**Background**

Contractors and councils mow road banks, dams and railway slopes that are too steep for a tractor and too dangerous for a man with a brushcutter. Our dealers ask for a tracked brush mower that the operator steers by radio from safe ground. We are a specialist maker and expect to sell 150 a year. Dealers must be able to service it with ordinary tools and common spares.

**Goals**

- Work on slopes of 45°, up, down and across, and hold there with the engine stopped.
- Cut at least 900 mm wide in one pass, at heights adjustable by radio from 30 to 100 mm or more, through woody stems up to 60 mm.
- Drive at 6 km/h or more between jobs.
- Mow for 1.5 hours at full load before it needs energy again.
- Obey the radio at 100 m.
- List price about €40,000, which leaves about €17,000 for parts and labour.

**Constraints**

- At most 2,000 mm long, 1,600 mm wide and 1,050 mm high, to fit a small trailer and pass under low boughs.
- At most 750 kg ready to work.
- It must be possible to lash it down on the trailer, and to winch it off a bank when it is dead.
- A bough that presses with 1 kN on the guard over the power unit must leave no lasting bend.
- Thrown objects: ISO 17101-1.
- Stop from the radio and by hand on the machine. One fault in the stop circuit must not keep the machine running.
- 12 V electrics, so that dealers' batteries, lamps and chargers fit.
- Outdoors all year: mud, dust, rain, washing down, and cuttings that pack into every gap.

---

**What a 45° bank asks for**

The bank sets most of this machine. I work with 640 kg, so the pull down the slope is 640 × 9.81 × sin 45° = 4.4 kN. The track's pitch line runs 137.5 mm from the sprocket axle, which makes 305 N·m per side, or about 340 with rolling resistance at a tenth of the load on the ground. Across the slope the machine tips about the outer edge of the lower track, 711 mm from the middle. Facing uphill it tips about the sprocket, and that case is harder. I estimate the centre of mass 520 mm ahead of the sprocket axle and less than 400 mm up, which gives atan(520/400) = 52°. Everything heavy therefore has to stay low and between the tracks.

**Where the cutter goes**

A deck ahead of the tracks would cut in front of them. But the tracks are 1,430 mm long over their lugs, and a 1,000 mm cutter in front makes more than 2,400 mm. It also pulls the mass forward. I put the deck between the tracks. The knives sweep 1,000 mm, the skirt stands at 514 mm and the inner track plates at 518 mm from the middle. The price is a strip under each track that is pressed down before the next pass cuts it, and only 4 mm of side gap, where cuttings will pack.

**Power, and why the engine rides on the deck**

Batteries lose on mass. At 20 kW, 1.5 hours is 30 kWh, about 200 kg of cells at 150 Wh/kg. A petrol V-twin with a full tank weighs about 65 kg. The exchange alone takes 640 kg to 775, over the limit. I buy a 20 kW engine with a vertical shaft, which drives a vertical spindle by belt without a bevel gearbox.

I let the deck rise 100 mm. If the engine stayed on the frame, its belt would climb those 100 mm over a centre distance of 240 mm, about 23°, and jump off. A hydraulic blade motor avoids that but wastes several kilowatts. So engine, pump, oil tank and battery stand on the deck and rise with it, and both belts stay in line. It costs me a centre of mass that moves about 40 mm with the cutting height, and hoses that flex at each adjustment.

Pulleys of 140 and 280 mm bring 3,600 rpm down to 1,800. A bar of 12 mm wear steel carries two knives that swing back from a stone. Each weighs about 0.66 kg with its centre at 0.40 m, so it pulls 0.66 × 0.40 × 188² = 9.3 kN. A 22 mm spigot on the knife's bush, seated in the bar, takes that pull, so the M16 bolt only clamps. The knives are cranked down 20 mm to keep the bolt heads out of the cut.

**Lifting it level**

Two cross shafts with four 160 mm cranks and a tie rod form a parallelogram. They swing 18° either side of level and set the knives from 20 to 120 mm. About 270 kg hangs there. Fully raised on level ground, the crank reaches 152 mm and the actuator works on 103 mm, so it needs 270 × 9.81 × 152/103 = 3.9 kN, and on a bank up to 4.1. The electric actuator gives 6 kN and its screw locks itself. If it fails, beaks on the deck's carriers land on the rear shaft 3 mm below the lowest cut.

The shafts hang from two arches of 60 × 40 × 3 mm S355 box tube. With half the machine's weight at 3 g on one track's outer edge, the moment is 320 × 9.81 × 3 × 0.406 m = 3.8 kN·m. Shared by two sections of 6,820 mm³ that is about 280 MPa, under the yield of 355. On that edge the standing weight alone gives a third of it, 93 MPa, and every bump repeats it, so fatigue at the shaft lugs' welds has to be worked out before release.

**Tracks and drive**

Each sprocket bolts to an orbital wheel motor with its own bearings and a spring-applied brake. The motor is rated 430 N·m and peaks at 620. The brake holds 600, nearly twice the slope's 305, without oil pressure. A tandem pump with proportional control feeds both. At 135 rpm the track makes 7 km/h, and the pump's flow would allow 173 rpm. Climbing 45° at that speed takes 4.9 kN × 1.94 m/s = 9.5 kW at the tracks, about half the engine before any losses, so steep mowing has to go slower.

Each track unit is an 8 mm inner plate and a 5 mm outer plate with six rollers and a peak roller between them, and a sliding idler in front. The peak roller lifts the upper run clear of the frame. In reverse, peak torque puts 620/0.1375 = 4.5 kN into each run, and the two push the idler back with 8.9 kN. I cage the recoil spring at 8.9 kN, so that normal driving never moves it and a stone does. It gives 14 mm and reaches 12.4 kN. Each 6204 bearing in the idler then sees 6.2 kN against a static rating of about 6.5. That margin is thin, and at the stop the spring no longer limits a stone's push. So one bearing for all sixteen wheels isn't settled: I still have to work out that push and give the idler a larger bearing, such as the 6304 with about 7.8 kN.

**How 150 a year and €17,000 shape it**

No casting pattern or press tool pays back on 150 machines. Apart from the tubes of arches and cage, frame, deck and guards are mostly laser-cut plate, folded where that saves a weld. Wheels, axles and pulleys are turned, and the spindle housing comes from hollow bar. Engine, pump, motors, clutch, actuator and radio are bought. The fuel tank alone gets a mould. It is rotationally moulded, because it has to step forward around the rear panel and the contacts of the stop button. Above the engine it would cover the fan screen, through which the engine draws its cooling air.

**Stones, boughs and stopping**

The skirt reaches 6 mm below the knives. In front, 50 chain strands hang from a hinged flap that stems push up by as much as 30°. At the rear the skirt leaves a 510 mm gap for the cuttings, and a rubber apron hangs behind it from one track plate to the other. At 590 mm, the width of its hanger's seat, it would leave 223 mm open on either side. The plates stop at least 31 mm ahead of it, so its ends turn forward, overlap them by about 25 mm and are screwed to them.

The cage is 33.7 × 2.6 mm tube. Its longest free length is about 0.9 m, so 1 kN in the middle gives 225 N·m and 123 MPa. But hoop and bridge only tie the rails to each other, the feet stand 1.2 m apart, and the rails bow out about 0.3 m beyond them. A bough on that bend loads the tube harder, and this isn't worked out yet. It will not carry the machine upside down.

The red button sits in a pocket at the left rear. Button and radio receiver each have two contacts, one in each of two channels, and each channel holds one of two relays in series. Opened, they centre the pumps, close the brakes, release the clutch and stop the engine. The controller refuses to start with a welded relay. Clutch, fan, one solenoid on each pump, ignition, brake valve and lamps draw about 21 A of the alternator's 26. The battery covers the lift's 10 A.

**Building and servicing**

The deck is built first, with spindle, blade and flap. Both arches are hung on it, then the power unit, tanks and controls are added. Rear beam and finished track units bolt on from outside, the apron's ends are screwed to the track plates, and cage and body come down in one piece. The tracks go on last. To change one, the dealer takes a hatch off the outer plate and backs off one M16 bolt. Hoses and looms are clipped to frame or deck and hang free between them.

**Check against the brief**

- 45° slope: missed, for want of a hitch. Drive and brakes suffice by calculation when both tracks pull. A turn uphill on one track alone would need about 670 N·m, more than the motor's peak, so the operator has to keep both tracks driving. Stability, grip and the engine's lubrication are to be tested. Wet-sump engines are seldom released for 45°, so the maker must first confirm this one, or it needs a dry sump. Grip needs the lugs to bite, and there is no winch. At 45° the tracks need a grip of tan 45° = 1.0, which rubber lugs can't promise on wet grass, so a winch anchored uphill, with its own engine because the alternator has only 5 A left, must hold the machine, with 750 × 9.81 × sin 45° = 5.2 kN at the mass limit. The tow eye can take its rope only while the tail points uphill. For climbing nose first and for working across the slope I still have to work out where the rope takes hold, so that it neither tips the machine nor meets knives and tracks. The model below doesn't have that hitch, and this holds up its release.
- Cut: met, 1,000 mm wide against 900, and 20 to 120 mm high against 30 to 100. Stems of 60 mm are to be tested.
- Speed: met, 7 km/h against 6. There are no track encoders, so the operator trims by eye.
- Running time: about 17 litres at 8 l/h is two hours, to be tested.
- Radio: the receiver is rated for 150 m, but it sits under the silencer's steel shield. To be tested.
- Size: met. Length is 1,754 mm of 2,000 from tow eye to flap, width 1,451 mm of 1,600 over the lashing eyes, height 916 mm of 1,050 at the beacon.
- Mass: I expect up to 670 kg, more than my working figure. That raises the slope torque to 320 N·m. The winch stands on the bank, but its hitch comes on top, and the limit leaves 80 kg for it. To be weighed.
- Lashing: four eyes, strength to be tested.
- Winching: missed unless the tail points uphill, for want of the same hitch. There is a tow eye, but with the engine dead the brakes stay closed. On locked tracks that grip with 1.0 the rope would have to pull 750 × 9.81 × (sin 45° + cos 45°) = 10.4 kN. So a hand pump with its own oil has to go with the machine; it isn't in the model yet. The dead brake valve would drain the brakes, so both brake hoses are unscrewed from it and joined to the hand pump. Once the rope is taut, the hand pump opens the brakes, and bypass valves in the tandem pump let the tracks turn. With rolling resistance at a tenth, the rope then pulls 750 × 9.81 × (sin 45° + 0.1 × cos 45°) = 5.7 kN. When the hand pump's pressure is let off, the brakes close again. With the nose uphill or across the slope, a rope on the tow eye can't hold the machine, and it would run or swing downhill as the brakes open. There they must stay closed until the hitch is worked out. The tow eye's strength, and the reach to hoses and bypass valves on a bank, are to be tested.
- Bough: not shown. The whole cage has to be calculated with 1 kN on its outer bend, and propped or made of thicker tube if it yields. The panels under its feet are to be tested.
- ISO 17101-1 and single faults in the stop circuit: to be tested. The apron closes the 1,036 mm between the track plates, but a slit of up to 20 mm stays between it and the wings of the rear beam, and whether the cuttings still get away has to be tried.
- 12 V: met, as battery, alternator, starter and lamps are all 12 V units.
- Service: bolts, bearings and V-belt sections are standard sizes. Access with ordinary tools is to be tested.
- Outdoors: sealing, and cuttings packed into the 4 mm beside the deck, are to be tested.
- Cost: not costed. Parts and labour must be priced against the €17,000 before release. Plate work without tooling, bought units and the belt drive serve it.

design.py (build123d, millimetres) builds the pieces and their assembly, and ends with product, the parts list, where each made piece names the folder of its shop programs. Its other words: bodies: what moves as one, the first standing still; joins: how the copies of a body hold; joints: a tree, each at 0 in the pose drawn; stops: copies that meet at the end of a range; loops: pins that close a linkage; couples: gears, screws, belts and cables; springs: their two ends; cables: drawn only; order: each copy with the way it comes from, and how far; show: about six seconds of the product at work; yearly: how many are made in a year; spec: the ratings, loads, sizes and flows of such a product; drives: what moves each axis. Part 1 of 5:

FILE: design.py
"""Radio-controlled tracked brush mower. x to the right, y forward from the sprocket axle, z up; the deck is drawn fully raised."""
import math
from functools import cache

from build123d import *


SIDES = (-1, 1)  # left, right
X, Y, Z = Vector(1, 0, 0), Vector(0, 1, 0), Vector(0, 0, 1)
FOOT = (Align.CENTER, Align.CENTER, Align.MIN)
BEND_R = {1: 1, 1.5: 1.5, 2: 2.5, 3: 4, 4: 5, 5: 6, 6: 8}  # inside radius for each sheet thickness
CLEAR = {3: 3.4, 4: 4.5, 5: 5.5, 6: 6.6, 8: 9, 10: 11, 12: 13.5, 16: 17.5}  # clearance holes
PITCH = {3: 0.5, 4: 0.7, 5: 0.8, 6: 1, 8: 1.25, 10: 1.5, 12: 1.75, 14: 1.5, 16: 2, 18: 1.5, 22: 1.5, 26: 1.5}
HEX = {5: (8, 3.5), 6: (10, 4), 8: (13, 5.3), 10: (16, 6.4), 12: (18, 7.5), 16: (24, 10)}  # across flats, head height
BUTTON = {4: (7.6, 2.2, 2.5), 5: (9.5, 2.75, 3), 6: (10.5, 3.3, 4), 8: (14, 4.4, 5), 10: (17.5, 5.5, 6)}  # head, height, key
SUNK_HEAD = 17.92  # ISO 10642 M8
CAP = {3: (5.5, 2.5), 4: (7, 3), 5: (8.5, 4), 6: (10, 5), 8: (13, 6), 10: (16, 8), 12: (18, 10)}  # head, key
LOCK_NUT = {6: (5.2, 7), 8: (6.8, 9.2), 10: (8.4, 11.4), 12: (10.8, 14.4), 16: (14.8, 19.6)}  # hexagon's height, whole height

# Rubber track 180 x 72 x 42 and its wheels
TRACK_X, TRACK_W, TRACK_T, TRACK_LINKS = 625, 180, 19, 42
CORD = 4.5  # pitch line, outside the running face
LUG_H, LUG_BASE, LUG_TOP, LUG_GAP = 18, 48, 32, 28
HORN_H, HORN_BASE, HORN_TOP, HORN_IN, HORN_OUT = 24, 32, 10, 13, 27
WINDOW_L, WINDOW_W = 30, 20
GROUND = TRACK_T + LUG_H  # running face of the lower run
RIM_D, RIM_T, RIM_W, RIM_IN = 266, 5, 39, 31
ROLLER_D, ROLLER_W, ROLLER_WAIST = 104, 110, 50
IDLER_D, IDLER_W, IDLER_WAIST, IDLER_DISH = 140, 134, 84, 120
WAIST_W, WHEEL_BORE, WHEEL_SEAT, WHEEL_RELIEF = 60, 28, 38, 40  # the bearings' shoulders lie WHEEL_SEAT from the middle
WHEEL_BEARING, SEAT_TIGHT, SEAT_LOOSE = (20, 47, 14), 0.02, 0.02  # 6204; the turning outer rings sit in N7 bores, the standing inner rings slide on g6 axles
AXLE = (0, GROUND + RIM_D / 2)
PEAK, IDLER = (263, 344), (1153, GROUND + IDLER_D / 2)  # the pitch line round the wheels is as long as a new track, 42 x 72
ROLLERS = [(198 + 126 * k, GROUND + ROLLER_D / 2) for k in range(6)]
WHEELS = [*ROLLERS, PEAK, IDLER]
AXLE_D, AXLE_TAP, SLEEVE_BORE, SPACER_BORE, AXLE_SHORT = 25, 24, 20.5, 21, 0.5  # the axle ends short, so that its bolt clamps sleeve, inner rings and spacer
TEETH, SPROCKET_T, TOOTH_ROOT, TOOTH_TIP, TOOTH_BASE, TOOTH_TOP = 12, 15, 132, 150, 23, 11
HUB_PCD, HUB_BOLTS, HUB_PILOT = 140, 5, 60  # wheel hub: five M12 on 140
RING_BORE, RING_T, RING_IN, RING_PCD, RING_BOLTS, SPACER_D = 196, 5, 32, 224, 6, 18

# Track frames
INNER_X, INNER_T, OUTER_X, OUTER_T = 518, 8, 695, 5
FRAME_X = INNER_X + INNER_T
INNER_OUTLINE = [(-70, 55), (900, 55), (960, 150), (1100, 205), (1100, 243), (932, 296), (932, 335), (862, 335), (835, 265), (700, 265),
                 (335, 385), (290, 450), (250, 474), (0, 378), (-90, 262), (-192, 228), (-192, 160)]
OUTER_OUTLINE = [(113, 68), (881, 68), (938, 187), (349, 337), (327, 341), (290, 387), (237, 387), (202, 333), (183, 330), (87, 294)]
OUTER_LIP, OUTER_SKID, RIM_ROOM = 28, 26, 143
HATCH = [(572, 148), (585, 183), (282, 255), (255, 243), (322, 150)]  # top face of the raised cover over the tensioner
HATCH_T, HATCH_RISE, HATCH_SCREWS = 2, 10, [(502, 188), (399, 165), (292, 232)]
HATCH_WINDOW = [(296, 200), (326, 160), (372, 160), (372, 223), (312, 236)]  # a spanner reaches the tension bolt and its nut
EYES, EYE_PITCH, EYE_T = [(184, 219), (765, 141)], 32, 5
EYE_SEAT_L, EYE_SEAT_H, EYE_SEAT_T = 60, 40, 10  # ties the tensioner's guide to the outer plate
SLIDE_Z, SLIDE_W, SLIDE_CHAMFER, SLIDE_FROM, SLIDE_TAP = 164, 40, 4, 650, 30  # the chamfers clear the guide's inside corners
GUIDE_W, GUIDE_WALL, GUIDE_R, GUIDE_PLAY, GUIDE_FROM, GUIDE_TO = 50, 4.5, 9, 0.6, 685, 935  # EN 10219 square tube with its inside seam scarfed
BULKHEADS, BULKHEAD_T, BULKHEAD_H, ANCHOR_Y, ANCHOR_T, ANCHOR_TIE, ANCHOR_TAP = (761, 886), 8, 96, 374, 20, 22, 16
WEB_W, WEB_T, TENSION_BOLT_L, TENSION_NUT_H = 150, 6, 100, 8  # the bolt takes up 35 as the track stretches, and backs off 30 to fit one
FORK_T, FORK_BACK, FORK_BACK_T, FORK_BACK_W, FORK_BACK_H, FORK_KNEE = 6, 1005, 12, 96, 100, 1042
FORK_CHEEK = [(FORK_KNEE, 62), (IDLER[0] + 6, 66), (IDLER[0] + 41, 136), (1060, 173), (FORK_KNEE, 173)]
SEAT_D, SEAT_T, SEAT_SPIGOT, SEAT_STEM, SEAT_THREAD, RECOIL = 68, 8, 41, 20, 30, 14  # seat, cup and one screw cage the spring
CUP_L, CUP_BORE, CUP_FLOOR, CUP_HOLE, PLUG_D, PLUG_SPIGOT_H, PLUG_POCKET, PLUG_RECESS = 130, 32, 10, SEAT_STEM + 0.5, 48, 10, 17, 4
SPRING_D, SPRING_WIRE, SPRING_FITTED, SPRING_FREE, SPRING_COILS = 70, 14, 200, 236, 9  # caged at 8.9 kN, which the motor's peak torque just reaches; 12.4 kN and 640 MPa at the stop
SEAT_L, CUP_Y = SEAT_T + SPRING_FITTED - CUP_L + CUP_FLOOR, SLIDE_FROM - 2 * SEAT_T - SPRING_FITTED
MOTOR_D, MOTOR_END, MOTOR_FLANGE, MOTOR_FLANGE_T, MOTOR_PCD = 125, 330, 180, 14, 156  # orbital wheel motor

# Cross arches and deck lift
ARCH_W, ARCH_H, ARCH_WALL, ARCH_R, ARCH_TOP, ARCH_FLAT, ARCH_SLOPE = 60, 40, 3, 5, 385, 320, 25
ARCH_END_T, ARCH_END_W, ARCH_END_H, ARCH_END_Z, ARCH_BOLTS = 10, 64, 112, 275, [(u, v) for u in (-17, 17) for v in (-41, 41)]
SHAFTS, SHAFT_Z, SHAFT_D, SHAFT_HALF, SHAFT_AHEAD = (250, 1010), 255, 40, 296, 112
ARCHES = [y - SHAFT_AHEAD for y in SHAFTS]
CRANK_L, CRANK_T, CRANK_X, LIFT = 160, 12, 283, 100  # cutting height 20 to 120
SWING = math.degrees(math.asin(LIFT / 2 / CRANK_L))
LUG_X, TIE_X, TIE_H, TIE_LEVER, TIE_LEVER_T = 299, -240, 36, 60, 10
BUSH_D, BUSH_OD, BUSH_TIGHT, BUSH_FLANGE, BUSH_FLANGE_T = 20, 24, 0.04, 30, 2  # s6 in a reamed H7 hole
PIVOT_FLANGE, PIVOT_FLANGE_T, PIVOT_L, PIVOT_BORE, SHAFT_SOCKET, SHAFT_TAP, RUNNING = 30, 3, 15.5, 12.5, 10, 22, 0.06
RAM_X, RAM_LEVER, RAM_ANGLE, RAM_FORK, RAM_FORK_T, RAM_ANCHOR = 141, 110, 72, 29, 6, (-170, 262)
RAM_CLOSED, RAM_EYE, RAM_ROD, RAM_TUBE, RAM_MOTOR, RAM_GEAR, PIN_D, PIN_HOLE = 367, 28, 28, 46, 56, 45, 12, 12.2
BEAM_STAY_X, BEAM_STAY_T = 190, 8  # they lead the actuator's thrust from the rear beam into the arch


def swung(y, length, angle, lowered=0):
    """The end of an arm on the lift shaft at y; angle is from straight back toward up, at half lift."""
    a = math.radians(angle + SWING - lowered)
    return (y - length * math.cos(a), SHAFT_Z + length * math.sin(a))


DECK_PINS = [swung(y, CRANK_L, 0) for y in SHAFTS]
TIE_PINS = [swung(y, TIE_LEVER, 90) for y in SHAFTS]
RAM_PIN = swung(SHAFTS[0], RAM_LEVER, -RAM_ANGLE)
RAM_L = math.dist(RAM_ANCHOR, RAM_PIN)
RAM_STROKE = math.dist(RAM_ANCHOR, swung(SHAFTS[0], RAM_LEVER, -RAM_ANGLE, 2 * SWING)) - RAM_L

# Body panels: corners of the inside skin, on the right
PANEL_T = 4
PANEL_X = INNER_X - PANEL_T
TOP_FRONT, TOP_REAR, TOP_SKIRT, TOP_SHELF = Vector(222, -18, 633), Vector(255, -90, 575), 48, 74
WING_REAR, WING_FRONT_Y, WING_SKIRT, WING_END = Vector(PANEL_X, 4, 383), 252, 68, 50
WING_BOLTS = [(42, 367), (134, 402), (226, 437)]
WING_CLIPS, CLIP_MOUNT_D, CLIP_MOUNT_H = [(326, -38), (496, 17)], 14, 12  # x and y of two screws in the left wing, which hold cable-tie mounts
SHELF_WAY = Vector(0, math.cos(math.radians(50)), -math.sin(math.radians(50)))  # the flange that the cage stands on
POCKET_X, POCKET_W, POCKET_Z, POCKET_BACK, POCKET_T, STOP_Y, STOP_HOLE = -170, 76, 586, -27, 2, -53, 22.3  # 22 mm panel hole
LAMP_L, LAMP_W, LAMP_SCREWS, LAMP_HOLE = 205, 27, 187, 10
BEAM_TOP, BEAM_LOW, BEAM_FRONT, BEAM_CHIN = Vector(240, -264, 299), Vector(300, -264, 205), Vector(231, -204, 321), Vector(300, -232, 177)
BEAM_TIP, BEAM_TIP_LOW, BEAM_END_T = Vector(508, -188, 222), 166, 10
BEAM_BOLTS = [(x, z) for x in (-180, -103, 103, 180) for z in (226, 279)]
BEAM_END_BOLTS = [(-165, 185), (-130, 205), (-100, 175)]
TOW_BOLTS, TOW_W, TOW_H, TOW_T, TOW_EYE, TOW_EYE_T, TOW_Z = [(x, z) for x in (-67, 67) for z in (234, 271)], 172, 66, 6, 44, 10, 252
CHIN_BOLTS, APRON_BOLTS, APRON_T, APRON_LOW, APRON_Z, APRON_R = (-279, -92, 92, 279), (-380, -279, -139, 0, 139, 279, 380), 6, 35, 153, 15
APRON_END, APRON_END_BOLTS = [(-205, 165), (-205, 152), (-140, 152), (-45, 75), (-45, 35)], [(-138, 133), (-78, 82)]  # the apron's ends turn forward and overlap the inner plates
STRIP_L, STRIP_W, STRIP_T, HANGER_W, HANGER_ARM, HANGER_T, HANGER_Y = 980, 28, 3, 590, 400, 3, -223
GRILLE_W, GRILLE_T, GRILLE_TOP, GRILLE_FOOT_Y, GRILLE_TAB, GRILLE_SIDE, GRILLE_BOLT = 470, 2, (-88, 520), -216, 46, 42, (212, 545)
GRILLE_WINDOWS = [[(-125, 176), (0, 120), (125, 176)], *[[(s * u, v) for u, v in w] for s in SIDES for w in
                  ([(203, 158), (98, 124), (148, 67)], [(60, 111), (20, 97), (19, 54), (107, 55)])]]
MESH_T, MESH_HOLE, MESH_PITCH, CLINCH_HOLE = 1, 7.5, 9.5, 8.7
NOSE_RIDGE, NOSE_FRONT, NOSE_CHIN, NOSE_SHELF = Vector(218, 1260, 360), Vector(243, 1300, 330), Vector(236, 1292, 284), 88
NOSE_REAR, NOSE_TIP_Y, NOSE_LOW = Vector(PANEL_X, 938, 302), 1100, 214
NOSE_BOLTS = [(960, 268), (1015, 249), (1068, 231)]

# Cage: tube 33.7 x 2.6
TUBE_D, TUBE_WALL, TUBE_R, FOOT_T = 33.7, 2.6, 70, 8
RAIL = [Vector(196, 1223, 362), Vector(240, 1000, 537), Vector(507, 675, 737), Vector(240, 296, 809), Vector(205, 12, 609)]
HOOP_Z, HOOP_HALF, GUSSET_T, GUSSET_HOLE = 897, 146, 4, 26
BRIDGE_T, BRIDGE_Z, BRIDGE_Y, BRIDGE_LIP, TAB_T, TAB_AT, TAB_PITCH = 3, 868, (436, 548), 28, 8, 228, 90
BEACON, BEACON_D = (157, 490), 88

# Deck, flap and cutter
DECK_Y, DECK_TOP, DECK_T, DECK_R, DECK_FRONT, SKIRT_FRONT, SKIRT_H, SKIRT_WRAP = 820, 210, 4, 514, (340, 1260), 1150, 92, 60
CARRIER_X, CARRIER_T, PIVOT_SLOT = 274, 6, 4  # the front pivots lie in slots, which take up the error in the lift shafts' spacing
DECK_RIBS, DECK_RIB_T, DECK_RIB_TOP, DECK_RIB_DRAIN, SIDE_RIB_T = (DECK_Y - 116, DECK_Y + 150), 6, 282, 15, 4  # they carry the spindle's seat from carrier to carrier
BEAK_Y, BEAK_Z = SHAFTS[0] - 15, SHAFT_Z + SHAFT_D / 2 + LIFT + 3  # should the actuator fail, the carriers' beaks land on the rear lift shaft
CARRIER_OUTLINE = [(382, DECK_TOP), (980, DECK_TOP), (980, DECK_RIB_TOP), (905, 290), (884, 332), (835, 335), (800, 428), (320, 428), (BEAK_Y, 402), (BEAK_Y, BEAK_Z), (311, BEAK_Z),
                   (296, 300), (296, 228), (190, 228), (120, 332), (74, 330), (68, 285), (150, 160), (382, 160)]
BELT_COVER_T, BELT_COVER_HALF, BELT_COVER_REAR, BELT_COVER_TOP, BELT_COVER_BOLTS = 2, 160, 770, 336, [(s * 120, 300) for s in SIDES]  # inside sizes
FLAP_HINGE, FLAP_HINGES, FLAP_LIFT, FLAP_ARM_T, HINGE_T, HINGE_GAP, HINGE_HOLE = (1195, 228), (-260, 0, 260), 30, 10, 6, 13, 12.5
HINGE_SHIM = (12, 18, 1)  # two in the middle hinge locate the flap; the outer hinges float
FLAP_OUTLINE = [(505, 1218), (505, 1246), (268, 1402)]
FLAP_T, FLAP_LIP, FLAP_FLARE, FLAP_TAPER = 4, 50, 52, 100
CHAIN_WIRE, CHAIN_PITCH, CHAIN_W, CHAIN_LINKS, CHAIN_STEP, CHAIN_ROD, CHAIN_ROD_END, CHAIN_Z, CHAIN_BAY = 5, 21, 18, 4, 20, 6, 13, 198, 4
CHAIN_ROWS = [((0, 1390), 0, 26), *[((s * 385, 1298), -s * 33.4, 12) for s in SIDES]]  # middle, heading, strands; swung back, a strand stays 14 clear of the knives
CUT_R, CUT_Z, KNIFE_AT, KNIFE_W, KNIFE_T, KNIFE_DROP, KNIFE_BEVEL = 500, 120, 320, 70, 6, 20, 30
KNIFE_KNEE, KNIFE_RAMP, KNIFE_BEND_R, KNIFE_EDGE, KNIFE_LAND = 48, 48, 14, 104, 0.5
BAR_T, BAR_W, BAR_END, BAR_PCD, BAR_PILOT, PILOT_H, PILOT_PLAY = 12, 130, 38, 84, 60, 10, 0.04  # the hub's spigot centres the bar
BAR_FIXING = [(s * 110, 0) for s in SIDES]  # screws hold the bar here while it is bored
KNIFE_BUSH, KNIFE_SPIGOT, KNIFE_SPIGOT_PLAY, KNIFE_BOLT_HOLE, KNIFE_PLAY = 30, 22, 0.1, 16.5, 0.5  # the bush's spigot sits in the bar and takes the knife's pull
BAR_Z = CUT_Z + KNIFE_DROP + KNIFE_T + KNIFE_PLAY
SPINDLE_BEARING, SPINDLE_COLLAR, SPINDLE_KEY, KEY_L = (40, 80, 18), 48, (12, 8), 28  # 6208
SPINDLE_TIGHT, SPINDLE_RELIEF, BEARING_FLOAT = 0.01, (2, 0.4), 1  # inner rings on ground k5 seats, outer rings in H7 bores; the lower one floats
CIRCLIP_T, CIRCLIP_B, CIRCLIP_GAP, CIRCLIP_GROOVE, CIRCLIP_SLOT = 2.5, 7, 10, 83.5, 2.65  # DIN 472 80 x 2.5
HUB_Z, HUB_H, HUB_D, HUB_FLANGE = BAR_Z + BAR_T, 34, 115, 18
BEARINGS_Z = (HUB_Z + HUB_H, 254)
HOUSING_D, HOUSING_FLANGE, HOUSING_FLANGE_T, HOUSING_PCD, DECK_SEAT_W, DECK_SEAT_T = 100, 150, 12, 127, 200, 12
PULLEY_Z, PULLEY_H, PULLEY_DISH, WASHER_D, WASHER_T = BEARINGS_Z[1] + SPINDLE_BEARING[2], 34, 240, 55, 6
BELT_W, BELT_H, BELT_PITCH, BELT_BAND, BAND_GAP = 13, 10, 2.8, 2, 1  # banded belts of two XPA ribs
GROOVE_DEEP, GROOVE_ANGLE, GROOVE_STEP, PULLEY_RIM = 13.8, 38, 15, 35  # ISO 4183 section SPA
SMALL_PULLEY, LARGE_PULLEY, KEY_SLIP = 140, 280, 0.06  # the hubs' keyways are D10
BLADE_BELT_Z, PUMP_BELT_Z = 311.5, 408.5
JOCKEY_ARM, JOCKEY_D, JOCKEY_W, JOCKEY_RISE, JOCKEY_SWING, JOCKEY_H, JOCKEY_PIN = 90, 80, 33, 25.5, 20, 36, (-14, 0)  # sprung belt tensioners
JOCKEYS = [((-175, 592), 72), ((180, 640), 203)]  # the blade belt's and the pump belt's, each on the slack span: pivot, heading of the arm
BRACKET_T, BRACKET_W, BRACKET_X = 6, 76, -142

# Engine, pump and what rides with them
ENGINE, BED_T, BED_Y, BED_SKIRT, BED_HOLE, ENGINE_PCD = Vector(-50, 585, 440), 6, (345, 790), 58, 190, 254
BED_BOLTS, NUT_PLATE = [(y, 402) for y in (400, 570, 745)], (36, 30, 10)
BED_APRON_X, BED_APRON, GROMMET, GROMMET_D = (-215, 246), 92, Vector(-195, 465, 440), 12  # the bed's end flanges shut the belts in, and leave room for the tie rod
CRANKSHAFT_D, CRANKSHAFT_L, CRANKSHAFT_KEY = 28.575, 112, 6.35  # 1-1/8 inch shaft with a 1/4 inch key
PUMP, PUMP_SHAFT, PUMP_PILOT, PUMP_BOLTS, PUMP_KEY = Vector(185, 470, 440), 22, 82.55, 106.4, 6  # SAE A flange
PUMP_TURN, PUMP_FLANGE_T, PUMP_NECK, PUMP_PULLEY_H = 45, 16, 48, 40
SILENCER, SILENCER_D, SILENCER_Y = (-395, 655), 130, (280, 690)
SHIELD_T, SHIELD_R, SHIELD_FACETS, SHIELD_Y, SHIELD_SCREWS = 1.5, 77, (-90, -50, -10, 30, 70, 110, 150), (292, 698), (372, 618)
PIPE_D, PIPE = 36, [Vector(-395, 688, 640), Vector(-395, 738, 640), Vector(-305, 812, 482), Vector(-255, 750, 482)]
CLEANER, CLEANER_D, CLEANER_X, RAIN_CAP, RAIN_CAP_D = (342, 798), 140, (-127, 150), Vector(100, 192, 838), 135
STAND_T, STAND_Y, STAND_TOP, STAND_FEET, STAND_BOLTS, STAND_EAR = 4, 392, 716, (-170, -20), (-30, 50), [(-296, 590), (-296, 625)]
FIN = [(800, 448), (852, 448), (860, 490), (897, 545), (945, 635), (940, 725), (844, 831), (770, 828), (772, 806), (838, 778), (882, 715), (886, 635), (852, 545), (806, 495)]
SHORT_FIN, SHORT_FINS = [*FIN[:6], (918, 748), (882, 740), *FIN[-3:]], 2  # beside the exhaust
FIN_SLOT = 3.5  # fins and ribs are halved into each other
FIN_T, FINS, RIBS = 3, [(x, -x * x / 2000) for x in range(-240, 241, 80)], [(565, 883), (645, 915), (710, 911)]  # fins: x, set-back
GUARD_BOLTS, GUARD_BASE_T = [(x, 770) for x in (-190, 190)], 8
COOLER = Plane((0, 1094, 476), x_dir=X, z_dir=(0, math.sin(math.radians(34)), math.cos(math.radians(34))))  # y runs down the slope
COVER_T, COVER_L, COVER_TOP, COVER_LOW, COVER_RIM, COVER_WINDOW, COVER_SCREWS = 2, 270, 204, 168, 30, (210, 228), [(u, v) for u in (-128, 128) for v in (-108, 108)]
CORE_W, CORE_L, CORE_T, CORE_DOWN, STAY_T, CORE_BOLTS = 290, 236, 75, 10, 4, [(-90, -38), (-10, -38), (-98, -72)]
STAY_FOOT_T, STAY_BOLTS = 8, [(922, 408), (985, 408)]
OIL_X, OIL_Y, OIL_Z, OIL_T, OIL_BACK_T, FILTER, FILTER_SEAT_T = (292, 434), (562, 766), (302, 623), 2, 10, (360, 688), 10  # inside sizes
OIL_BOLTS, BOSS_WALL, BOSS_L = [(y, z) for y in (544, 784) for z in (312, 362)], 6, 14
SIDE_GUARD_T, SIDE_GUARD_X, SIDE_GUARD_BOLTS, GUARD_FOOT_T = 3, 450, [(650, 230), (750, 230)], 12
SIDE_GUARD = [(800, 212), (800, 600), (690, 645), (590, 400), (620, 212)]
TANK_WALL, TANK_HALF, TANK_R, TANK_Z = 5, 190, 14, 388
FILLER, FILLER_STUB, FILLER_D, FILLER_TOP, FILLER_THREAD, FILLER_HOLE = (0, 88), 58, 68, 702, 16, 44
TANK_SIDE = [(-86, TANK_Z + TANK_R), (164, TANK_Z + TANK_R), (164, 520), (154, 545), (164, 570), (164, 676), (146, 676), (58, 590), (58, 491), (-56, 491), (-86, 446)]  # TANK_R inside the skin
TANK_HOLLOWS, TANK_BLEND = (3, 8), 6  # the profile's hollow corners, and their radius
TANK_LEDGE, TANK_SHOULDER, TANK_CROWN, TANK_OUTLET = 505, 610, 132, Vector(-60, 178, 640)
STRAINER, STRAINER_D, STRAINER_L = Vector(0, -50, TANK_Z + TANK_WALL), 24, 32  # it hangs on a soft hose, and follows the fuel to the tank's lowest corner
TRAY_T, TRAY_HALF, TRAY_Y, TRAY_RIM, CLAMP_Y, CLAMP_X, CLAMP_T, CLAMP_TUBE = 3, 228, (-103, 181), 42, -10, 200, 6, (14, 2.5)
TRAY_LIP, CLAMP_W, TANK_PAD_T, TANK_PAD_SQUEEZE = 24, 30, 10, 3
CLAMP_Z = TANK_LEDGE + TANK_PAD_T - TANK_PAD_SQUEEZE
VALVE_W, VALVE_Y, VALVE_Z, VALVE_BOLTS, VALVE_SUNK, VALVE_PORTS = 75, (-84, -28), (285, 450), [(-72, 409), (-40, 409)], 4, (300, 343, 386, 432)
JUNCTION_Y, JUNCTION_Z, JUNCTION_T, JUNCTION_SCREWS = (-60, 30), (385, 435), 30, [(-70, 412), (40, 412)]
SHELF_T, SHELF_X, SHELF_Y, SHELF_Z, SHELF_BOLTS = 3, -492, (558, 762), 375, [(600, 325), (720, 325)]
BOX_X, BOX_Y, BOX_TOP, BOX_T, SEAL_T, SEAL_SQUEEZE, LID_SCREWS = (-476, -338), (576, 732), 458, 2, 4, 1.5, [(592, 402), (716, 402)]  # inside sizes
LID_PLAY, LID_ENDS = 0.3, (-360, 444)  # a bolt at each end holds the lid down on its seal
BOX_BOLTS, GLANDS = [(x, y) for x in (-435, -379) for y in (620, 688)], [(590 + 24 * k, 428) for k in range(6)]
BOARD_W, BOARD_L, BOARD_T, BOARD_STANDOFF, STANDOFF_HOLE = 120, 144, 1.6, 10, 4.2
BOARD_HOLES = [*[(u, v) for u in (-55, 55) for v in (-67, 67)], (-36, 6.5), (25, -3)]  # the inner two keep it from ringing with the engine
BOARD_AT, PLUGS_X = Vector(-409, 654, SHELF_Z + BOARD_STANDOFF), -370
PLUG_PEGS = [(PLUGS_X - BOARD_AT.X + s * 8, -65.2) for s in SIDES]  # the supply plug's
CRATE_X, CRATE_Y, CRATE_Z, CRATE_T, CRATE_WALLS, HOOD_T, HOOD_TOP, HOOD_DEEP, PAD_T = -469, (303, 545), 271, 3, (111, 20, 124, 20), 2, 457, 84, 15
BATTERY, CRATE_BOLTS, HOOD_STUDS = (175, 242, 175), [(y, z) for y in (340, 500) for z in (295, 365)], [(335, 385), (513, 385)]  # 12 V 60 Ah, case LB2
RECEIVER, RECEIVER_SCREWS = Vector(-400, 380, HOOD_TOP + HOOD_T), [(0, -62), (0, 62)]
# ISO 8434-1 fittings 15L, 18L, 12L and 8L: thread of the port, thread of the swivel nut, across flats, bore, and the outside of the hose
HOSES = {"Large": (22, 22, 27, 12, 20), "Suction": (22, 26, 32, 15, 24), "Return": (18, 18, 22, 10, 16), "Small": (14, 14, 19, 6, 11)}
PORT, STUD_L, PORT_DEEP, NUT_FROM, NUT_THREAD, FITTING_L = {kind: sizes[0] for kind, sizes in HOSES.items()}, 11, 14, 10, 10, 58


# ---- Shared features ----

def along(point, way, x_dir=None):
    """A place at point whose z axis runs that way."""
    return Location(Plane(Vector(point), x_dir=x_dir, z_dir=Vector(way)))


def outward(side, x, y, z):
    """A place on that side of the machine, its z axis pointing outward and its x axis forward."""
    return along((side * x, y, z), X * side, Y)


def upright(side, x, t):
    """The place of a flat plate, drawn in y and z, that stands between x and x + t on that side."""
    return Location(Plane.YZ.offset(x if side > 0 else -x - t))


def flip(point, side):
    return Vector(point.X * side, point.Y, point.Z)


def circle_of(diameter, count, start=0):
    return [(diameter / 2 * math.cos(a), diameter / 2 * math.sin(a)) for k in range(count) for a in [math.radians(start + 360 * k / count)]]


def normal_of(corners):
    return sum((a.cross(b) for a, b in zip(corners, [*corners[1:], corners[0]])), Vector()).normalized()


def facing(corners, way):
    """The plane of these corners, its normal on the side of way."""
    normal = normal_of(corners)
    return Plane(corners[0], x_dir=corners[1] - corners[0], z_dir=normal if normal.dot(Vector(way)) > 0 else -normal)


def meet(plane, x=None, y=None, z=None):
    """The point of a plane that has the two given coordinates."""
    way = X if x is None else Y if y is None else Z
    start = Vector(x or 0, y or 0, z or 0)
    return start + way * ((plane.origin - start).dot(plane.z_dir) / way.dot(plane.z_dir))


def flange(a, b, way, length, inset=0.0, taper=0.0):
    """The corners of a flange on the edge from a to b."""
    a, b, way = Vector(a), Vector(b), Vector(way).normalized()
    edge = (b - a).normalized()
    a, b = a + edge * inset, b - edge * inset
    return [a, b, b + way * length - edge * taper, a + way * length + edge * taper]


def fold(t, side, *faces, inside=None):
    """Folded sheet of thickness t, lying on that side of the first face. Each further face starts with an edge that lies on an edge of an
    earlier one, and is bent from it; a flange that ends short of the corner gets a relief."""
    faces = [[Vector(p) for p in corners] for corners in faces]
    if normal_of(faces[0]).dot(Vector(side)) < 0:
        faces[0].reverse()
    flats = [Face(Wire.make_polygon(corners)) for corners in faces]
    bends = []

    def strip(start, edge, inward, u0, u1, depth):
        return Face(Wire.make_polygon([start + edge * u + inward * v for u, v in ((u0, -0.5), (u1, -0.5), (u1, depth), (u0, depth))]))

    for j, child in enumerate(faces[1:], 1):
        i, a, b = next((i, a, b) for i, parent in enumerate(faces[:j]) for a, b in zip(parent, [*parent[1:], parent[0]])
                       if all((p - a).length + (b - p).length - (b - a).length < 1e-6 for p in child[:2]))
        edge, length = (b - a).normalized(), (b - a).length
        u0, u1 = sorted((p - a).dot(edge) for p in child[:2])
        if (child[1] - child[0]).dot(edge) > 0:
            child.reverse()
        n0, n1 = normal_of(faces[i]), normal_of(child)
        in0, in1 = n0.cross(edge), edge.cross(n1)
        convex = in1.dot(n0) < 0
        radius = (inside or BEND_R[t]) + (0 if convex else t)
        back = radius * math.tan(math.radians(n0.get_angle(n1)) / 2)
        cuts = [strip(a, edge, in0, u0 if u0 > 3 * t else -3 * back, u1 if length - u1 > 3 * t else length + 3 * back, back)]
        cuts += [strip(a, edge, in0, u, u + t, back + t) for u, room in ((u0 - t, u0), (u1, length - u1)) if room > 3 * t]
        flats[i] = flats[i].cut(*cuts).faces().sort_by(SortBy.AREA)[-1]
        flats[j] = flats[j].cut(strip(a, edge, in1, u0 - 4 * back, u1 + 4 * back, back)).faces().sort_by(SortBy.AREA)[-1]
        bends.append((i, j, a, edge, in0, in1, n0, n1, back, radius if convex else -radius, u0, u1))
    solids = [Solid.extrude(flat, normal_of(corners) * t) for flat, corners in zip(flats, faces)]
    for i, j, a, edge, in0, in1, n0, n1, back, radius, u0, u1 in bends:
        for k, inward in ((i, in0), (j, in1)):
            ends = [(Vector(v) - a).dot(edge) for v in flats[k].vertices() if abs((Vector(v) - a).dot(inward) - back) < 1e-5]
            u0, u1 = max(u0, min(ends)), min(u1, max(ends))
        centre, middle = a + edge * u0 + in0 * back - n0 * radius, (n0 + n1).normalized()
        arcs = [Edge.make_three_point_arc(*(centre + n * r for n in (n0, middle, n1))) for r in (radius, radius + t)]
        rims = [Edge.make_line(centre + n * radius, centre + n * (radius + t)) for n in (n0, n1)]
        solids.append(Solid.extrude(Face(Wire([*arcs, *rims])), edge * (u1 - u0)))
    return solids[0].fuse(*solids[1:], tol=1e-5).clean() if bends else solids[0]


def holes(points, way, d, reach):
    """Round holes at these points, which reach so far to both sides."""
    with Locations(*[along(p, way) for p in points]):
        Cylinder(d / 2, 2 * reach, mode=Mode.SUBTRACT)


def port_holes(ports):
    for at, way, kind in ports:
        holes([at], way, PORT[kind], PORT_DEEP)


def post(start, way, d, length, mode=Mode.ADD):
    with Locations(along(start, way)):
        Cylinder(d / 2, length, align=FOOT, mode=mode)


def block(xs, ys, zs, mode=Mode.ADD):
    with Locations((xs[0], ys[0], zs[0])):
        Box(xs[1] - xs[0], ys[1] - ys[0], zs[1] - zs[0], align=Align.MIN, mode=mode)


def outline(corners, radius=0.0):
    """A polygon with rounded corners, as a sketch."""
    corners = [Vector(p) for p in corners]
    with BuildSketch() as shape:
        Polygon(*(corners if normal_of(corners).Z > 0 else corners[::-1]), align=None)
        if radius:
            fillet(shape.vertices(), radius)
    return shape.sketch


def slots(places, length, width, angle=0.0):
    with BuildSketch() as shape:
        with Locations(*places):
            SlotOverall(length, width, rotation=angle)
    return shape.sketch


def lever_shape(r0, r1, length):
    """Two round ends joined by their tangents; the first lies at the origin and the second on x."""
    s = (r0 - r1) / length
    c = math.sqrt(1 - s * s)
    with BuildSketch() as shape:
        with BuildLine():
            ThreePointArc((r0 * s, r0 * c), (-r0, 0), (r0 * s, -r0 * c))
            Line((r0 * s, -r0 * c), (length + r1 * s, -r1 * c))
            ThreePointArc((length + r1 * s, -r1 * c), (length + r1, 0), (length + r1 * s, r1 * c))
            Line((length + r1 * s, r1 * c), (r0 * s, r0 * c))
        make_face()
    return shape.sketch


def cut_out(plane, sketch, reach):
    extrude(Location(plane) * sketch, amount=reach, both=True, mode=Mode.SUBTRACT)


def turned(profile):
    """Revolves a list of (radius, z) about z."""
    revolve(Location(Plane.XZ) * outline(profile), Axis.Z)


def other_hand(shape):
    with BuildPart() as part:
        add(shape)
        mirror(about=Plane.YZ, mode=Mode.REPLACE)
    return part.part


def bent_path(corners, radius):
    """Straights through these corners with bends of one radius."""
    edges, start = [], corners[0]
    for a, b, c in zip(corners, corners[1:], corners[2:]):
        u, v = (b - a).normalized(), (c - b).normalized()
        back = radius * math.tan(math.radians(u.get_angle(v)) / 2)
        edges += [Edge.make_line(start, b - u * back), Edge.make_tangent_arc(b - u * back, u, b + v * back)]
        start = b + v * back
    return Wire([*edges, Edge.make_line(start, corners[-1])])


def pipe(corners, radius, d, wall=0.0):
    with BuildSketch(Plane(corners[0], z_dir=corners[1] - corners[0])) as section:
        Circle(d / 2)
        if wall:
            Circle(d / 2 - wall, mode=Mode.SUBTRACT)
    sweep(section.sketch, bent_path(corners, radius))


def perforation(windows):
    """Centres of the mesh holes that lie inside these convex windows."""
    rise, centres = MESH_PITCH * math.sqrt(3) / 2, []
    for corners in windows:
        edges = list(zip(corners, [*corners[1:], corners[0]]))
        hand = normal_of([Vector(p) for p in corners]).Z
        for row in range(-30, 31):
            for column in range(-30, 31):
                u, v = (column + row % 2 / 2) * MESH_PITCH, row * rise
                if all(hand * ((b[0] - a[0]) * (v - a[1]) - (b[1] - a[1]) * (u - a[0])) >= 0 for a, b in edges):
                    centres.append((u, v))
    return centres


# ---- Standard parts ----

def shank(d, length):
    turned([(0, 0), (d / 2, 0), (d / 2, 0.6 - length), (d / 2 - 0.6, -length), (0, -length)])


def hexagon(across, z, height, mode=Mode.ADD):
    with BuildSketch(Plane.XY.offset(z)) as shape:
        RegularPolygon(across / 2, 6, major_radius=False)
    extrude(shape.sketch, amount=height, mode=mode)


@cache
def hex_bolt(d, length):
    with BuildPart() as part:
        shank(d, length)
        hexagon(HEX[d][0], 0, HEX[d][1])
    return part.part


@cache
def button_screw(d, length):
    head, height, key = BUTTON[d]
    with BuildPart() as part:
        shank(d, length)
        turned([(0, 0), (head / 2, 0), (head / 2, 0.2 * height), (0.42 * head, 0.6 * height), (0.24 * head, height), (0, height)])
        hexagon(key, 0.4 * height, height, Mode.SUBTRACT)
    return part.part


@cache
def sunk_screw(d, length):
    with BuildPart() as part:
        shank(d, length)
        turned([(0, 0), (SUNK_HEAD / 2, 0), (0, -SUNK_HEAD / 2)])
        hexagon(5, -3, 3, Mode.SUBTRACT)
    return part.part


@cache
def cap_screw(d, length):
    with BuildPart() as part:
        shank(d, length)
        Cylinder(CAP[d][0] / 2, d, align=FOOT)
        hexagon(CAP[d][1], d / 2, d, Mode.SUBTRACT)
    return part.part


@cache
def carriage_bolt(d, length):
    with BuildPart() as part:
        shank(d, length)
        turned([(0, 0), (1.2 * d, 0), (1.2 * d, 0.1 * d), (0.8 * d, 0.36 * d), (0.3 * d, 0.5 * d), (0, 0.5 * d)])
        block((-d / 2, d / 2), (-d / 2, d / 2), (-d / 2, 0))
    return part.part


@cache
def lock_nut(d):
    with BuildPart() as part:
        hexagon(HEX[d][0], 0, LOCK_NUT[d][0])
        Cylinder(0.46 * HEX[d][0], LOCK_NUT[d][1], align=FOOT)
        Cylinder(d / 2, 4 * d, mode=Mode.SUBTRACT)
    return part.part


def make_tension_nut():
    with BuildPart() as part:
        hexagon(HEX[16][0], 0, TENSION_NUT_H)
        holes([(0, 0)], Z, 16, TENSION_NUT_H)
    return part.part


@cache
def ring(bore, outside, height):
    with BuildPart() as part:
        Cylinder(outside / 2, height, align=FOOT)
        Cylinder(bore / 2, height, align=FOOT, mode=Mode.SUBTRACT)
    return part.part


def inner_ring(bore, outside, width):
    return ring(bore, bore + 0.32 * (outside - bore), width)


@cache
def outer_ring(bore, outside, width):
    """Outer ring with balls and seals."""
    race, seal = outside / 2 - 0.16 * (outside - bore), bore / 2 + 0.16 * (outside - bore) + 0.05
    with BuildPart() as part:
        turned([(outside / 2, 0), (outside / 2, width), (race, width), (race, width - 0.3), (seal, width - 0.3), (seal, 0.3), (race, 0.3), (race, 0)])
    return part.part


@cache
def parallel_key(w, h, length):
    with BuildPart() as part:
        extrude(slots([(0, 0)], length, w), amount=h)
    return part.part


def make_clinch_nut():
    with BuildPart() as part:
        turned([(3, -0.9), (CLINCH_HOLE / 2, -0.9), (CLINCH_HOLE / 2, 0), (5.5, 0), (5.5, 4), (3, 4)])
    return part.part


def make_clinch_stud():
    with BuildPart() as part:
        turned([(0, 0), (3, 0), (3, 15.4), (2.4, 16), (0, 16)])
    return part.part


def make_bush():
    r = (BUSH_OD + BUSH_TIGHT) / 2
    with BuildPart() as part:
        turned([(BUSH_D / 2, -BUSH_FLANGE_T), (BUSH_FLANGE / 2, -BUSH_FLANGE_T), (BUSH_FLANGE / 2, 0), (r, 0), (r, CRANK_T - 0.5), (r - 0.5, CRANK_T), (BUSH_D / 2, CRANK_T)])
    return part.part


def make_clip():
    with BuildPart() as part:  # DIN 6799 for a groove of 8
        Cylinder(8, 1, align=FOOT)
        Cylinder(4, 1, align=FOOT, mode=Mode.SUBTRACT)
        block((0, 9), (-3.3, 3.3), (0, 1), Mode.SUBTRACT)
    return part.part


@cache
def hose_fitting(kind):
    """Adaptor: a stud for the port, and a male thread with a 24 degree cone for the hose end."""
    stud, nut, flats, bore, _ = HOSES[kind]
    with BuildPart() as part:
        shank(stud, STUD_L)
        hexagon(flats, 0, NUT_FROM - 2)
        Cylinder(nut / 2, NUT_FROM + NUT_THREAD, align=FOOT)
        holes([(0, 0, 0)], Z, bore, FITTING_L)
    return part.part


@cache
def hose_end(kind):
    """Swivel nut, and the ferrule that the hose maker has crimped on; drawn where it sits on its adaptor."""
    _, nut, flats, bore, hose = HOSES[kind]
    with BuildPart() as part:
        hexagon(flats, NUT_FROM, 15)
        post((0, 0, NUT_FROM), Z, bore + 4, 20)
        post((0, 0, NUT_FROM + 18), Z, hose + 5, FITTING_L - NUT_FROM - 18)
        holes([(0, 0, NUT_FROM)], Z, nut, NUT_THREAD)
        holes([(0, 0, 0)], Z, bore, FITTING_L)
    return part.part


def make_circlip():
    r = CIRCLIP_GROOVE / 2
    with BuildPart() as part:
        with BuildSketch():
            Circle(r)
            with Locations((0, -0.2 * CIRCLIP_B)):
                Circle(r - 0.8 * CIRCLIP_B, mode=Mode.SUBTRACT)
            with Locations(*[(s * (CIRCLIP_GAP / 2 + 3), 5.5 - r) for s in SIDES]):
                Circle(3.5)
                Circle(1.5, mode=Mode.SUBTRACT)  # for the pliers
            Rectangle(CIRCLIP_GAP, 2 * r, align=(Align.CENTER, Align.MAX), mode=Mode.SUBTRACT)
        extrude(amount=CIRCLIP_T)
    return part.part


# ---- Tracks and running gear ----

def belt_line(wheels, offset=0.0):
    """The line round wheels (u, v, radius), which are listed counter-clockwise, so far outside them; one that runs on its back has a negative radius."""
    turns = [math.atan2(b[1] - a[1], b[0] - a[0]) - math.acos((a[2] - b[2]) / math.dist(a[:2], b[:2])) for a, b in zip(wheels, [*wheels[1:], wheels[0]])]
    spot = lambda w, a: Vector(w[0] + (w[2] + offset) * math.cos(a), w[1] + (w[2] + offset) * math.sin(a))
    edges = []
    for k, wheel in enumerate(wheels):
        come, go = turns[k - 1], turns[k]
        wrap = (go - come) % math.copysign(math.tau, wheel[2])
        edges += [Edge.make_three_point_arc(spot(wheel, come), spot(wheel, come + wrap / 2), spot(wheel, go)),
                  Edge.make_line(spot(wheel, go), spot(wheels[(k + 1) % len(wheels)], go))]
    return edges


def make_track():
    wheels = [(*AXLE, RIM_D / 2), (*IDLER, IDLER_D / 2), (*PEAK, IDLER_D / 2)]
    cords = belt_line(wheels, CORD)
    whole = sum(e.length for e in cords)
    rearmost = cords[0].length - math.pi / 2 * (RIM_D / 2 + CORD)

    def station(links):
        """On the running face, so many links from the sprocket's rearmost tooth: x along the track, -y outward."""
        s = (rearmost + links * whole / TRACK_LINKS) % whole
        for edge in cords:
            if s <= edge.length:
                way = edge.tangent_at(s / edge.length)
                return along(edge.position_at(s / edge.length) + Z.cross(way) * CORD, Z, way)
            s -= edge.length

    def tooth(section0, section1, y0, y1):
        return Solid.make_loft([Wire.make_polygon([(-u, y, a), (u, y, a), (u, y, b), (-u, y, b)]) for (u, a, b), y in ((section0, y0), (section1, y1))], True)

    with BuildPart() as part:
        extrude(Face(Wire(belt_line(wheels, TRACK_T)), [Wire(belt_line(wheels))]), amount=TRACK_W / 2, both=True)
        blocks = []
        for s in SIDES:
            lug = tooth((LUG_BASE / 2 + 2, s * (LUG_GAP / 2 - 1), s * (TRACK_W / 2 - 0.5)), (LUG_TOP / 2, s * (LUG_GAP / 2 + 2), s * (TRACK_W / 2 - 4)), 5 - TRACK_T, -GROUND)
            horn = tooth((HORN_BASE / 2, s * HORN_IN, s * HORN_OUT), (HORN_TOP / 2, s * (HORN_IN + 4), s * (HORN_OUT - 4)), -2, HORN_H)
            blocks += [lug.moved(station(k + 0.5 + s / 4)) for k in range(TRACK_LINKS)] + [horn.moved(station(k + 0.5)) for k in range(TRACK_LINKS)]
        floor = Solid.make_box(1400, 10, 2 * TRACK_W, Plane((-150, -10, -TRACK_W)))
        add([b - floor if b.bounding_box().min.Y < -0.01 else b for b in blocks])  # the ground flattens the lugs' corners
        with Locations(*[station(k) for k in range(TRACK_LINKS)]):
            Box(WINDOW_L, 2 * TRACK_T + 4, WINDOW_W, mode=Mode.SUBTRACT)
    return part.part


def make_sprocket():
    with BuildPart() as part:
        with BuildSketch():
            Circle(TOOTH_ROOT)
            with PolarLocations(0, TEETH):
                Polygon((TOOTH_ROOT - 2, -TOOTH_BASE / 2), (TOOTH_TIP, -TOOTH_TOP / 2), (TOOTH_TIP, TOOTH_TOP / 2), (TOOTH_ROOT - 2, TOOTH_BASE / 2), align=None)
            Circle(HUB_PILOT / 2 + 0.2, mode=Mode.SUBTRACT)
            with Locations(*circle_of(HUB_PCD, HUB_BOLTS, 18)):
                Circle(CLEAR[12] / 2, mode=Mode.SUBTRACT)
            with Locations(*circle_of(RING_PCD, RING_BOLTS)):
                Circle(CLEAR[10] / 2, mode=Mode.SUBTRACT)
        extrude(amount=SPROCKET_T)
    return part.part


def make_side_ring():
    with BuildPart() as part:
        with BuildSketch():
            Circle(RIM_D / 2 - RIM_T - 0.2)
            Circle(RING_BORE / 2, mode=Mode.SUBTRACT)
            with Locations(*circle_of(RING_PCD, RING_BOLTS)):
                Circle(CLEAR[10] / 2, mode=Mode.SUBTRACT)
        extrude(amount=RING_T)
    return part.part


def make_sprocket_rim():
    return ring(RIM_D - 2 * RIM_T, RIM_D, RIM_W)


SPACER_L = RING_IN - SPROCKET_T / 2


def make_ring_spacer():
    return ring(CLEAR[10], SPACER_D, SPACER_L)


def wheel_bore(width, dish=0):
    """Half of a wheel's inside, from its face inward: dish, lead-in, bearing seat, relief for the inner ring."""
    seat, face = (WHEEL_BEARING[1] - SEAT_TIGHT) / 2, ROLLER_W / 2
    mouth = [(dish / 2, width / 2), (dish / 2 - 2, face)] if dish else []
    return [*mouth, (seat + 1, face), (seat, face - 1), (seat, WHEEL_SEAT), (WHEEL_RELIEF / 2, WHEEL_SEAT), (WHEEL_RELIEF / 2, WHEEL_SEAT - 2), (WHEEL_BORE / 2, WHEEL_SEAT - 2)]


def wheel(d, width, waist, dish=0):
    half = [(waist / 2, WAIST_W / 2), (d / 2, WAIST_W / 2), (d / 2, width / 2 - 2), (d / 2 - 2, width / 2), *wheel_bore(width, dish)]
    with BuildPart() as part:
        turned(half + [(r, -z) for r, z in half[::-1]])
    return part.part


def make_roller():
    return wheel(ROLLER_D, ROLLER_W, ROLLER_WAIST)


def make_idler():
    return wheel(IDLER_D, IDLER_W, IDLER_WAIST, IDLER_DISH)


BEARING_FACE, AXLE_OUT = WHEEL_SEAT + WHEEL_BEARING[2], OUTER_X - TRACK_X
SLEEVE_L, AXLE_END = AXLE_OUT - BEARING_FACE, AXLE_OUT - AXLE_SHORT


def axle(inward, inner_tap):
    r = (WHEEL_BEARING[0] - SEAT_LOOSE) / 2
    with BuildPart() as part:
        turned([(0, -inward), (AXLE_D / 2, -inward), (AXLE_D / 2, -BEARING_FACE), (r, -BEARING_FACE), (r, AXLE_END - 1), (r - 1, AXLE_END), (0, AXLE_END)])
        holes([(0, 0, -inward)], Z, inner_tap, AXLE_TAP)
        holes([(0, 0, AXLE_END)], Z, 10, AXLE_TAP)
    return part.part


def make_roller_axle():
    return axle(TRACK_X - FRAME_X, 8)


def make_idler_axle():
    return axle(AXLE_OUT, 10)


def make_axle_sleeve():
    return ring(SLEEVE_BORE, AXLE_D, SLEEVE_L)


def make_bearing_spacer():
    return ring(SPACER_BORE, AXLE_D, 2 * WHEEL_SEAT)


MOTOR_BOLTS = [(AXLE[0] + u, AXLE[1] + v) for u, v in circle_of(MOTOR_PCD, 4, 45)]
ARCH_END_BOLTS = [(y + u, ARCH_END_Z + v) for y in ARCHES for u, v in ARCH_BOLTS]


def inner_plate(side):
    with BuildPart() as part:
        extrude(outline(INNER_OUTLINE, 10), amount=INNER_T)
        holes([AXLE], Z, MOTOR_D + 0.5, INNER_T)
        holes(MOTOR_BOLTS, Z, CLEAR[12], INNER_T)
        holes([*ARCH_END_BOLTS, *BEAM_END_BOLTS, *WING_BOLTS], Z, CLEAR[10], INNER_T)
        holes(NOSE_BOLTS, Z, CLEAR[8], INNER_T)
        holes(APRON_END_BOLTS, Z, 8, INNER_T)
        with Locations(*[along((*p, INNER_T * (side < 0)), Z * -side) for p in WHEELS[:-1]]):
            CounterSinkHole(CLEAR[8] / 2, SUNK_HEAD / 2, INNER_T + 1, 90)  # the deck passes close by
    return part.part


def make_left_inner_plate():
    return inner_plate(-1)


def make_right_inner_plate():
    return inner_plate(1)


EYE_BOLTS = [(y + s * EYE_PITCH / 2, z) for y, z in EYES for s in SIDES]
ANCHOR_BOLT = (ANCHOR_Y + ANCHOR_T / 2, SLIDE_Z + ANCHOR_TIE)


def make_right_outer_plate():
    face = [Vector(0, y, z) for y, z in OUTER_OUTLINE]
    with BuildPart() as part:
        add(fold(OUTER_T, X, face, flange(*face[0:2], (1, 0, -1.6), OUTER_SKID, taper=4),
                 flange(*face[2:4], -X, OUTER_LIP), flange(*face[8:10], -X, OUTER_LIP)))
        holes([(0, *AXLE)], X, 2 * RIM_ROOM, OUTER_T + 1)
        cut_out(Plane.YZ, outline(HATCH_WINDOW, 5), OUTER_T + 1)
        holes([(0, *p) for p in [*ROLLERS, PEAK]], X, CLEAR[10], OUTER_T)
        holes([(0, *p) for p in [*EYE_BOLTS, ANCHOR_BOLT]], X, CLEAR[8], OUTER_T)
        holes([(0, *p) for p in HATCH_SCREWS], X, 5, OUTER_T)
    return part.part


def make_left_outer_plate():
    return other_hand(make_right_outer_plate())


def make_right_hatch():
    top = [Vector(HATCH_RISE, y, z) for y, z in HATCH]
    turn = normal_of(top)
    with BuildPart() as part:
        add(fold(HATCH_T, X, top, *[flange(a, b, (b - a).normalized().cross(turn) - X, HATCH_RISE * math.sqrt(2), inset=1.5) for a, b in zip(top, [*top[1:], top[0]])]))
        holes([(HATCH_RISE, *p) for p in HATCH_SCREWS], X, CLEAR[5], HATCH_T)
    return part.part


def make_left_hatch():
    return other_hand(make_right_hatch())


def make_hatch_spacer():
    return ring(CLEAR[5], 12, HATCH_RISE)


def make_lashing_eye():
    foot = [Vector(-27, -13), Vector(27, -13), Vector(27, 24), Vector(-27, 24)]
    way = Vector(0, math.cos(math.radians(25)), math.sin(math.radians(25)))
    ear = [foot[2], foot[3], *[Vector(u, 24) + way * v for u, v in ((-27, 36), (-14, 50), (14, 50), (27, 36))]]
    with BuildPart() as part:
        add(fold(EYE_T, Z, foot, ear))
        holes([(s * EYE_PITCH / 2, 0) for s in SIDES], Z, CLEAR[8], EYE_T)
        holes([Vector(0, 24) + way * 27], X.cross(way), 26, EYE_T + 1)
    return part.part


def make_eye_seat():
    with BuildPart() as part:
        with BuildSketch():
            RectangleRounded(EYE_SEAT_L, EYE_SEAT_H, 5)
        extrude(amount=EYE_SEAT_T)
        holes([(s * EYE_PITCH / 2, 0) for s in SIDES], Z, 8, EYE_SEAT_T)
    return part.part


def make_guide_bulkhead():
    """Its outer top corner is cut away under the outer plate's lip."""
    inner, outer, half = FRAME_X - TRACK_X, AXLE_OUT - EYE_SEAT_T, BULKHEAD_H / 2
    with BuildPart() as part:
        with BuildSketch():
            Polygon((inner, -half), (outer, -half), (outer, 12), (26, half), (inner, half), align=None)
            with Locations((0, GUIDE_PLAY / 2)):  # the tube lies on the window's lower edge
                RectangleRounded(GUIDE_W + GUIDE_PLAY, GUIDE_W + GUIDE_PLAY, GUIDE_R - 1, mode=Mode.SUBTRACT)
        extrude(amount=BULKHEAD_T / 2, both=True)
    return part.part

def make_tension_bulkhead():
    with BuildPart() as part:
        block((FRAME_X - TRACK_X, AXLE_OUT), (-ANCHOR_TIE, BULKHEAD_H / 2), (-ANCHOR_T / 2, ANCHOR_T / 2))
        holes([(0, 0)], Z, 16, ANCHOR_T)
        holes([(AXLE_OUT, ANCHOR_TIE)], X, 8, ANCHOR_TAP)
    return part.part


WEB_L = BULKHEADS[0] - ANCHOR_Y - ANCHOR_T


def make_tension_web():
    """It joins the two bulkheads over the spring; the slot lets dirt through."""
    with BuildPart() as part:
        with BuildSketch():
            Rectangle(WEB_W, WEB_L)
            SlotOverall(WEB_L - 70, WEB_W / 2, rotation=90, mode=Mode.SUBTRACT)
        extrude(amount=WEB_T)
    return part.part


def make_guide_tube():
    with BuildPart() as part:
        with BuildSketch():
            RectangleRounded(GUIDE_W, GUIDE_W, GUIDE_R)
            RectangleRounded(GUIDE_W - 2 * GUIDE_WALL, GUIDE_W - 2 * GUIDE_WALL, GUIDE_R - GUIDE_WALL, mode=Mode.SUBTRACT)
        extrude(amount=GUIDE_TO - GUIDE_FROM)
    return part.part


SLIDE_L = FORK_BACK - FORK_BACK_T - SLIDE_FROM


def make_slide_bar():
    with BuildPart() as part:
        Box(SLIDE_W, SLIDE_W, SLIDE_L, align=FOOT)
        chamfer(part.edges().filter_by(Axis.Z), SLIDE_CHAMFER)
        holes([(0, 0, 0)], Z, 12, SLIDE_TAP)
    return part.part


def make_fork_back():
    with BuildPart() as part:
        with BuildSketch():
            RectangleRounded(FORK_BACK_W, FORK_BACK_H, 5)
        extrude(amount=FORK_BACK_T)
    return part.part


def make_right_fork_cheek():
    cheek = [Vector(AXLE_OUT, y, z) for y, z in FORK_CHEEK]
    run = FORK_KNEE - FORK_BACK - FORK_T / math.sqrt(2)
    with BuildPart() as part:
        add(fold(FORK_T, X, cheek, [cheek[0], cheek[-1], *[Vector(AXLE_OUT - run, FORK_KNEE - run, z) for z in (173, 85)]]))
        holes([(AXLE_OUT, *IDLER)], X, CLEAR[10], FORK_T)
    return part.part


def make_left_fork_cheek():
    return other_hand(make_right_fork_cheek())


def make_spring_seat():
    """The long screw bites in its thread while the spring is still free, and draws the cup down until the washer lies on the stem.
    Its end then stands out as a stud, by which the whole caged spring is screwed against the slide bar."""
    step, spigot, stem = SEAT_L - CUP_FLOOR - RECOIL, SEAT_SPIGOT / 2, SEAT_STEM / 2
    with BuildPart() as part:
        turned([(6, 0), (SEAT_D / 2, 0), (SEAT_D / 2, SEAT_T), (spigot, SEAT_T), (spigot, step - 1), (spigot - 1, step), (stem, step), (stem, SEAT_L - 1), (stem - 1, SEAT_L),
                (CLEAR[12] / 2, SEAT_L), (CLEAR[12] / 2, SEAT_THREAD), (6, SEAT_THREAD)])
    return part.part


def make_spring_cup():
    end, spigot, hole = SEAT_T + CUP_L, SEAT_SPIGOT / 2, CUP_HOLE / 2
    with BuildPart() as part:
        turned([(CUP_BORE / 2, 0), (SEAT_D / 2, 0), (SEAT_D / 2, SEAT_T), (spigot, SEAT_T), (spigot, end - 1), (spigot - 1, end), (hole, end), (hole, end - CUP_FLOOR),
                (CUP_BORE / 2, end - CUP_FLOOR)])
    return part.part


def make_thrust_plug():
    """It shuts the cup, and takes the tension bolt's tip."""
    end, spigot = SEAT_T + PLUG_SPIGOT_H, CUP_BORE / 2 - 0.15
    with BuildPart() as part:
        turned([(0, PLUG_RECESS), (PLUG_POCKET / 2, PLUG_RECESS), (PLUG_POCKET / 2, 0), (PLUG_D / 2, 0), (PLUG_D / 2, SEAT_T), (spigot, SEAT_T), (spigot, end - 1), (spigot - 1, end), (0, end)])
    return part.part


def make_recoil_spring():
    return ring(SPRING_D - 2 * SPRING_WIRE, SPRING_D, SPRING_FITTED)


HUB_FACE = TRACK_X - SPROCKET_T / 2
MOTOR_PORTS = [(Vector(0, 52, x - FRAME_X), Y, kind) for x, kind in ((352, "Large"), (400, "Large"), (445, "Small"))]  # two drive ports and the brake release


def make_wheel_motor():
    """Its flange face is z = 0, the shaft points along z and the ports along y."""
    end = MOTOR_END - FRAME_X
    with BuildPart() as part:
        turned([(0, end), (52, end), (58, end + 6), (58, -112), (MOTOR_D / 2 - 2, -108), (MOTOR_D / 2 - 2, -12), (MOTOR_D / 2, -10), (MOTOR_D / 2, 0), (MOTOR_FLANGE / 2, 0),
                (MOTOR_FLANGE / 2, MOTOR_FLANGE_T), (58, MOTOR_FLANGE_T), (48, 66), (20.05, 66), (20.05, 0), (0, 0)])
        block((-30, 30), (MOTOR_PORTS[0][0].Y, 70), (end, -60), Mode.SUBTRACT)
        holes(circle_of(MOTOR_PCD, 4, 45), Z, 12, MOTOR_FLANGE_T)
        port_holes(MOTOR_PORTS)
    return part.part


def make_wheel_hub():
    face = HUB_FACE - FRAME_X
    with BuildPart() as part:
        turned([(0, 0.5), (20, 0.5), (20, 67), (45, 67), (45, face - 18), (83, face - 18), (83, face), (HUB_PILOT / 2, face), (HUB_PILOT / 2, face + 56), (HUB_PILOT / 2 - 4, face + 60),
                (0, face + 60)])
        holes([(u, v, face) for u, v in circle_of(HUB_PCD, HUB_BOLTS, 18)], Z, 12, 18)
    return part.part


# ---- Cross arches and lift ----

ARCH_MITRE = math.tan(math.radians(ARCH_SLOPE / 2))
ARCH_KNEE = Vector(ARCH_FLAT - ARCH_H / 2 * ARCH_MITRE, 0, ARCH_TOP - ARCH_H / 2)
LEG_L = (INNER_X - ARCH_END_T - ARCH_KNEE.X) / math.cos(math.radians(ARCH_SLOPE))
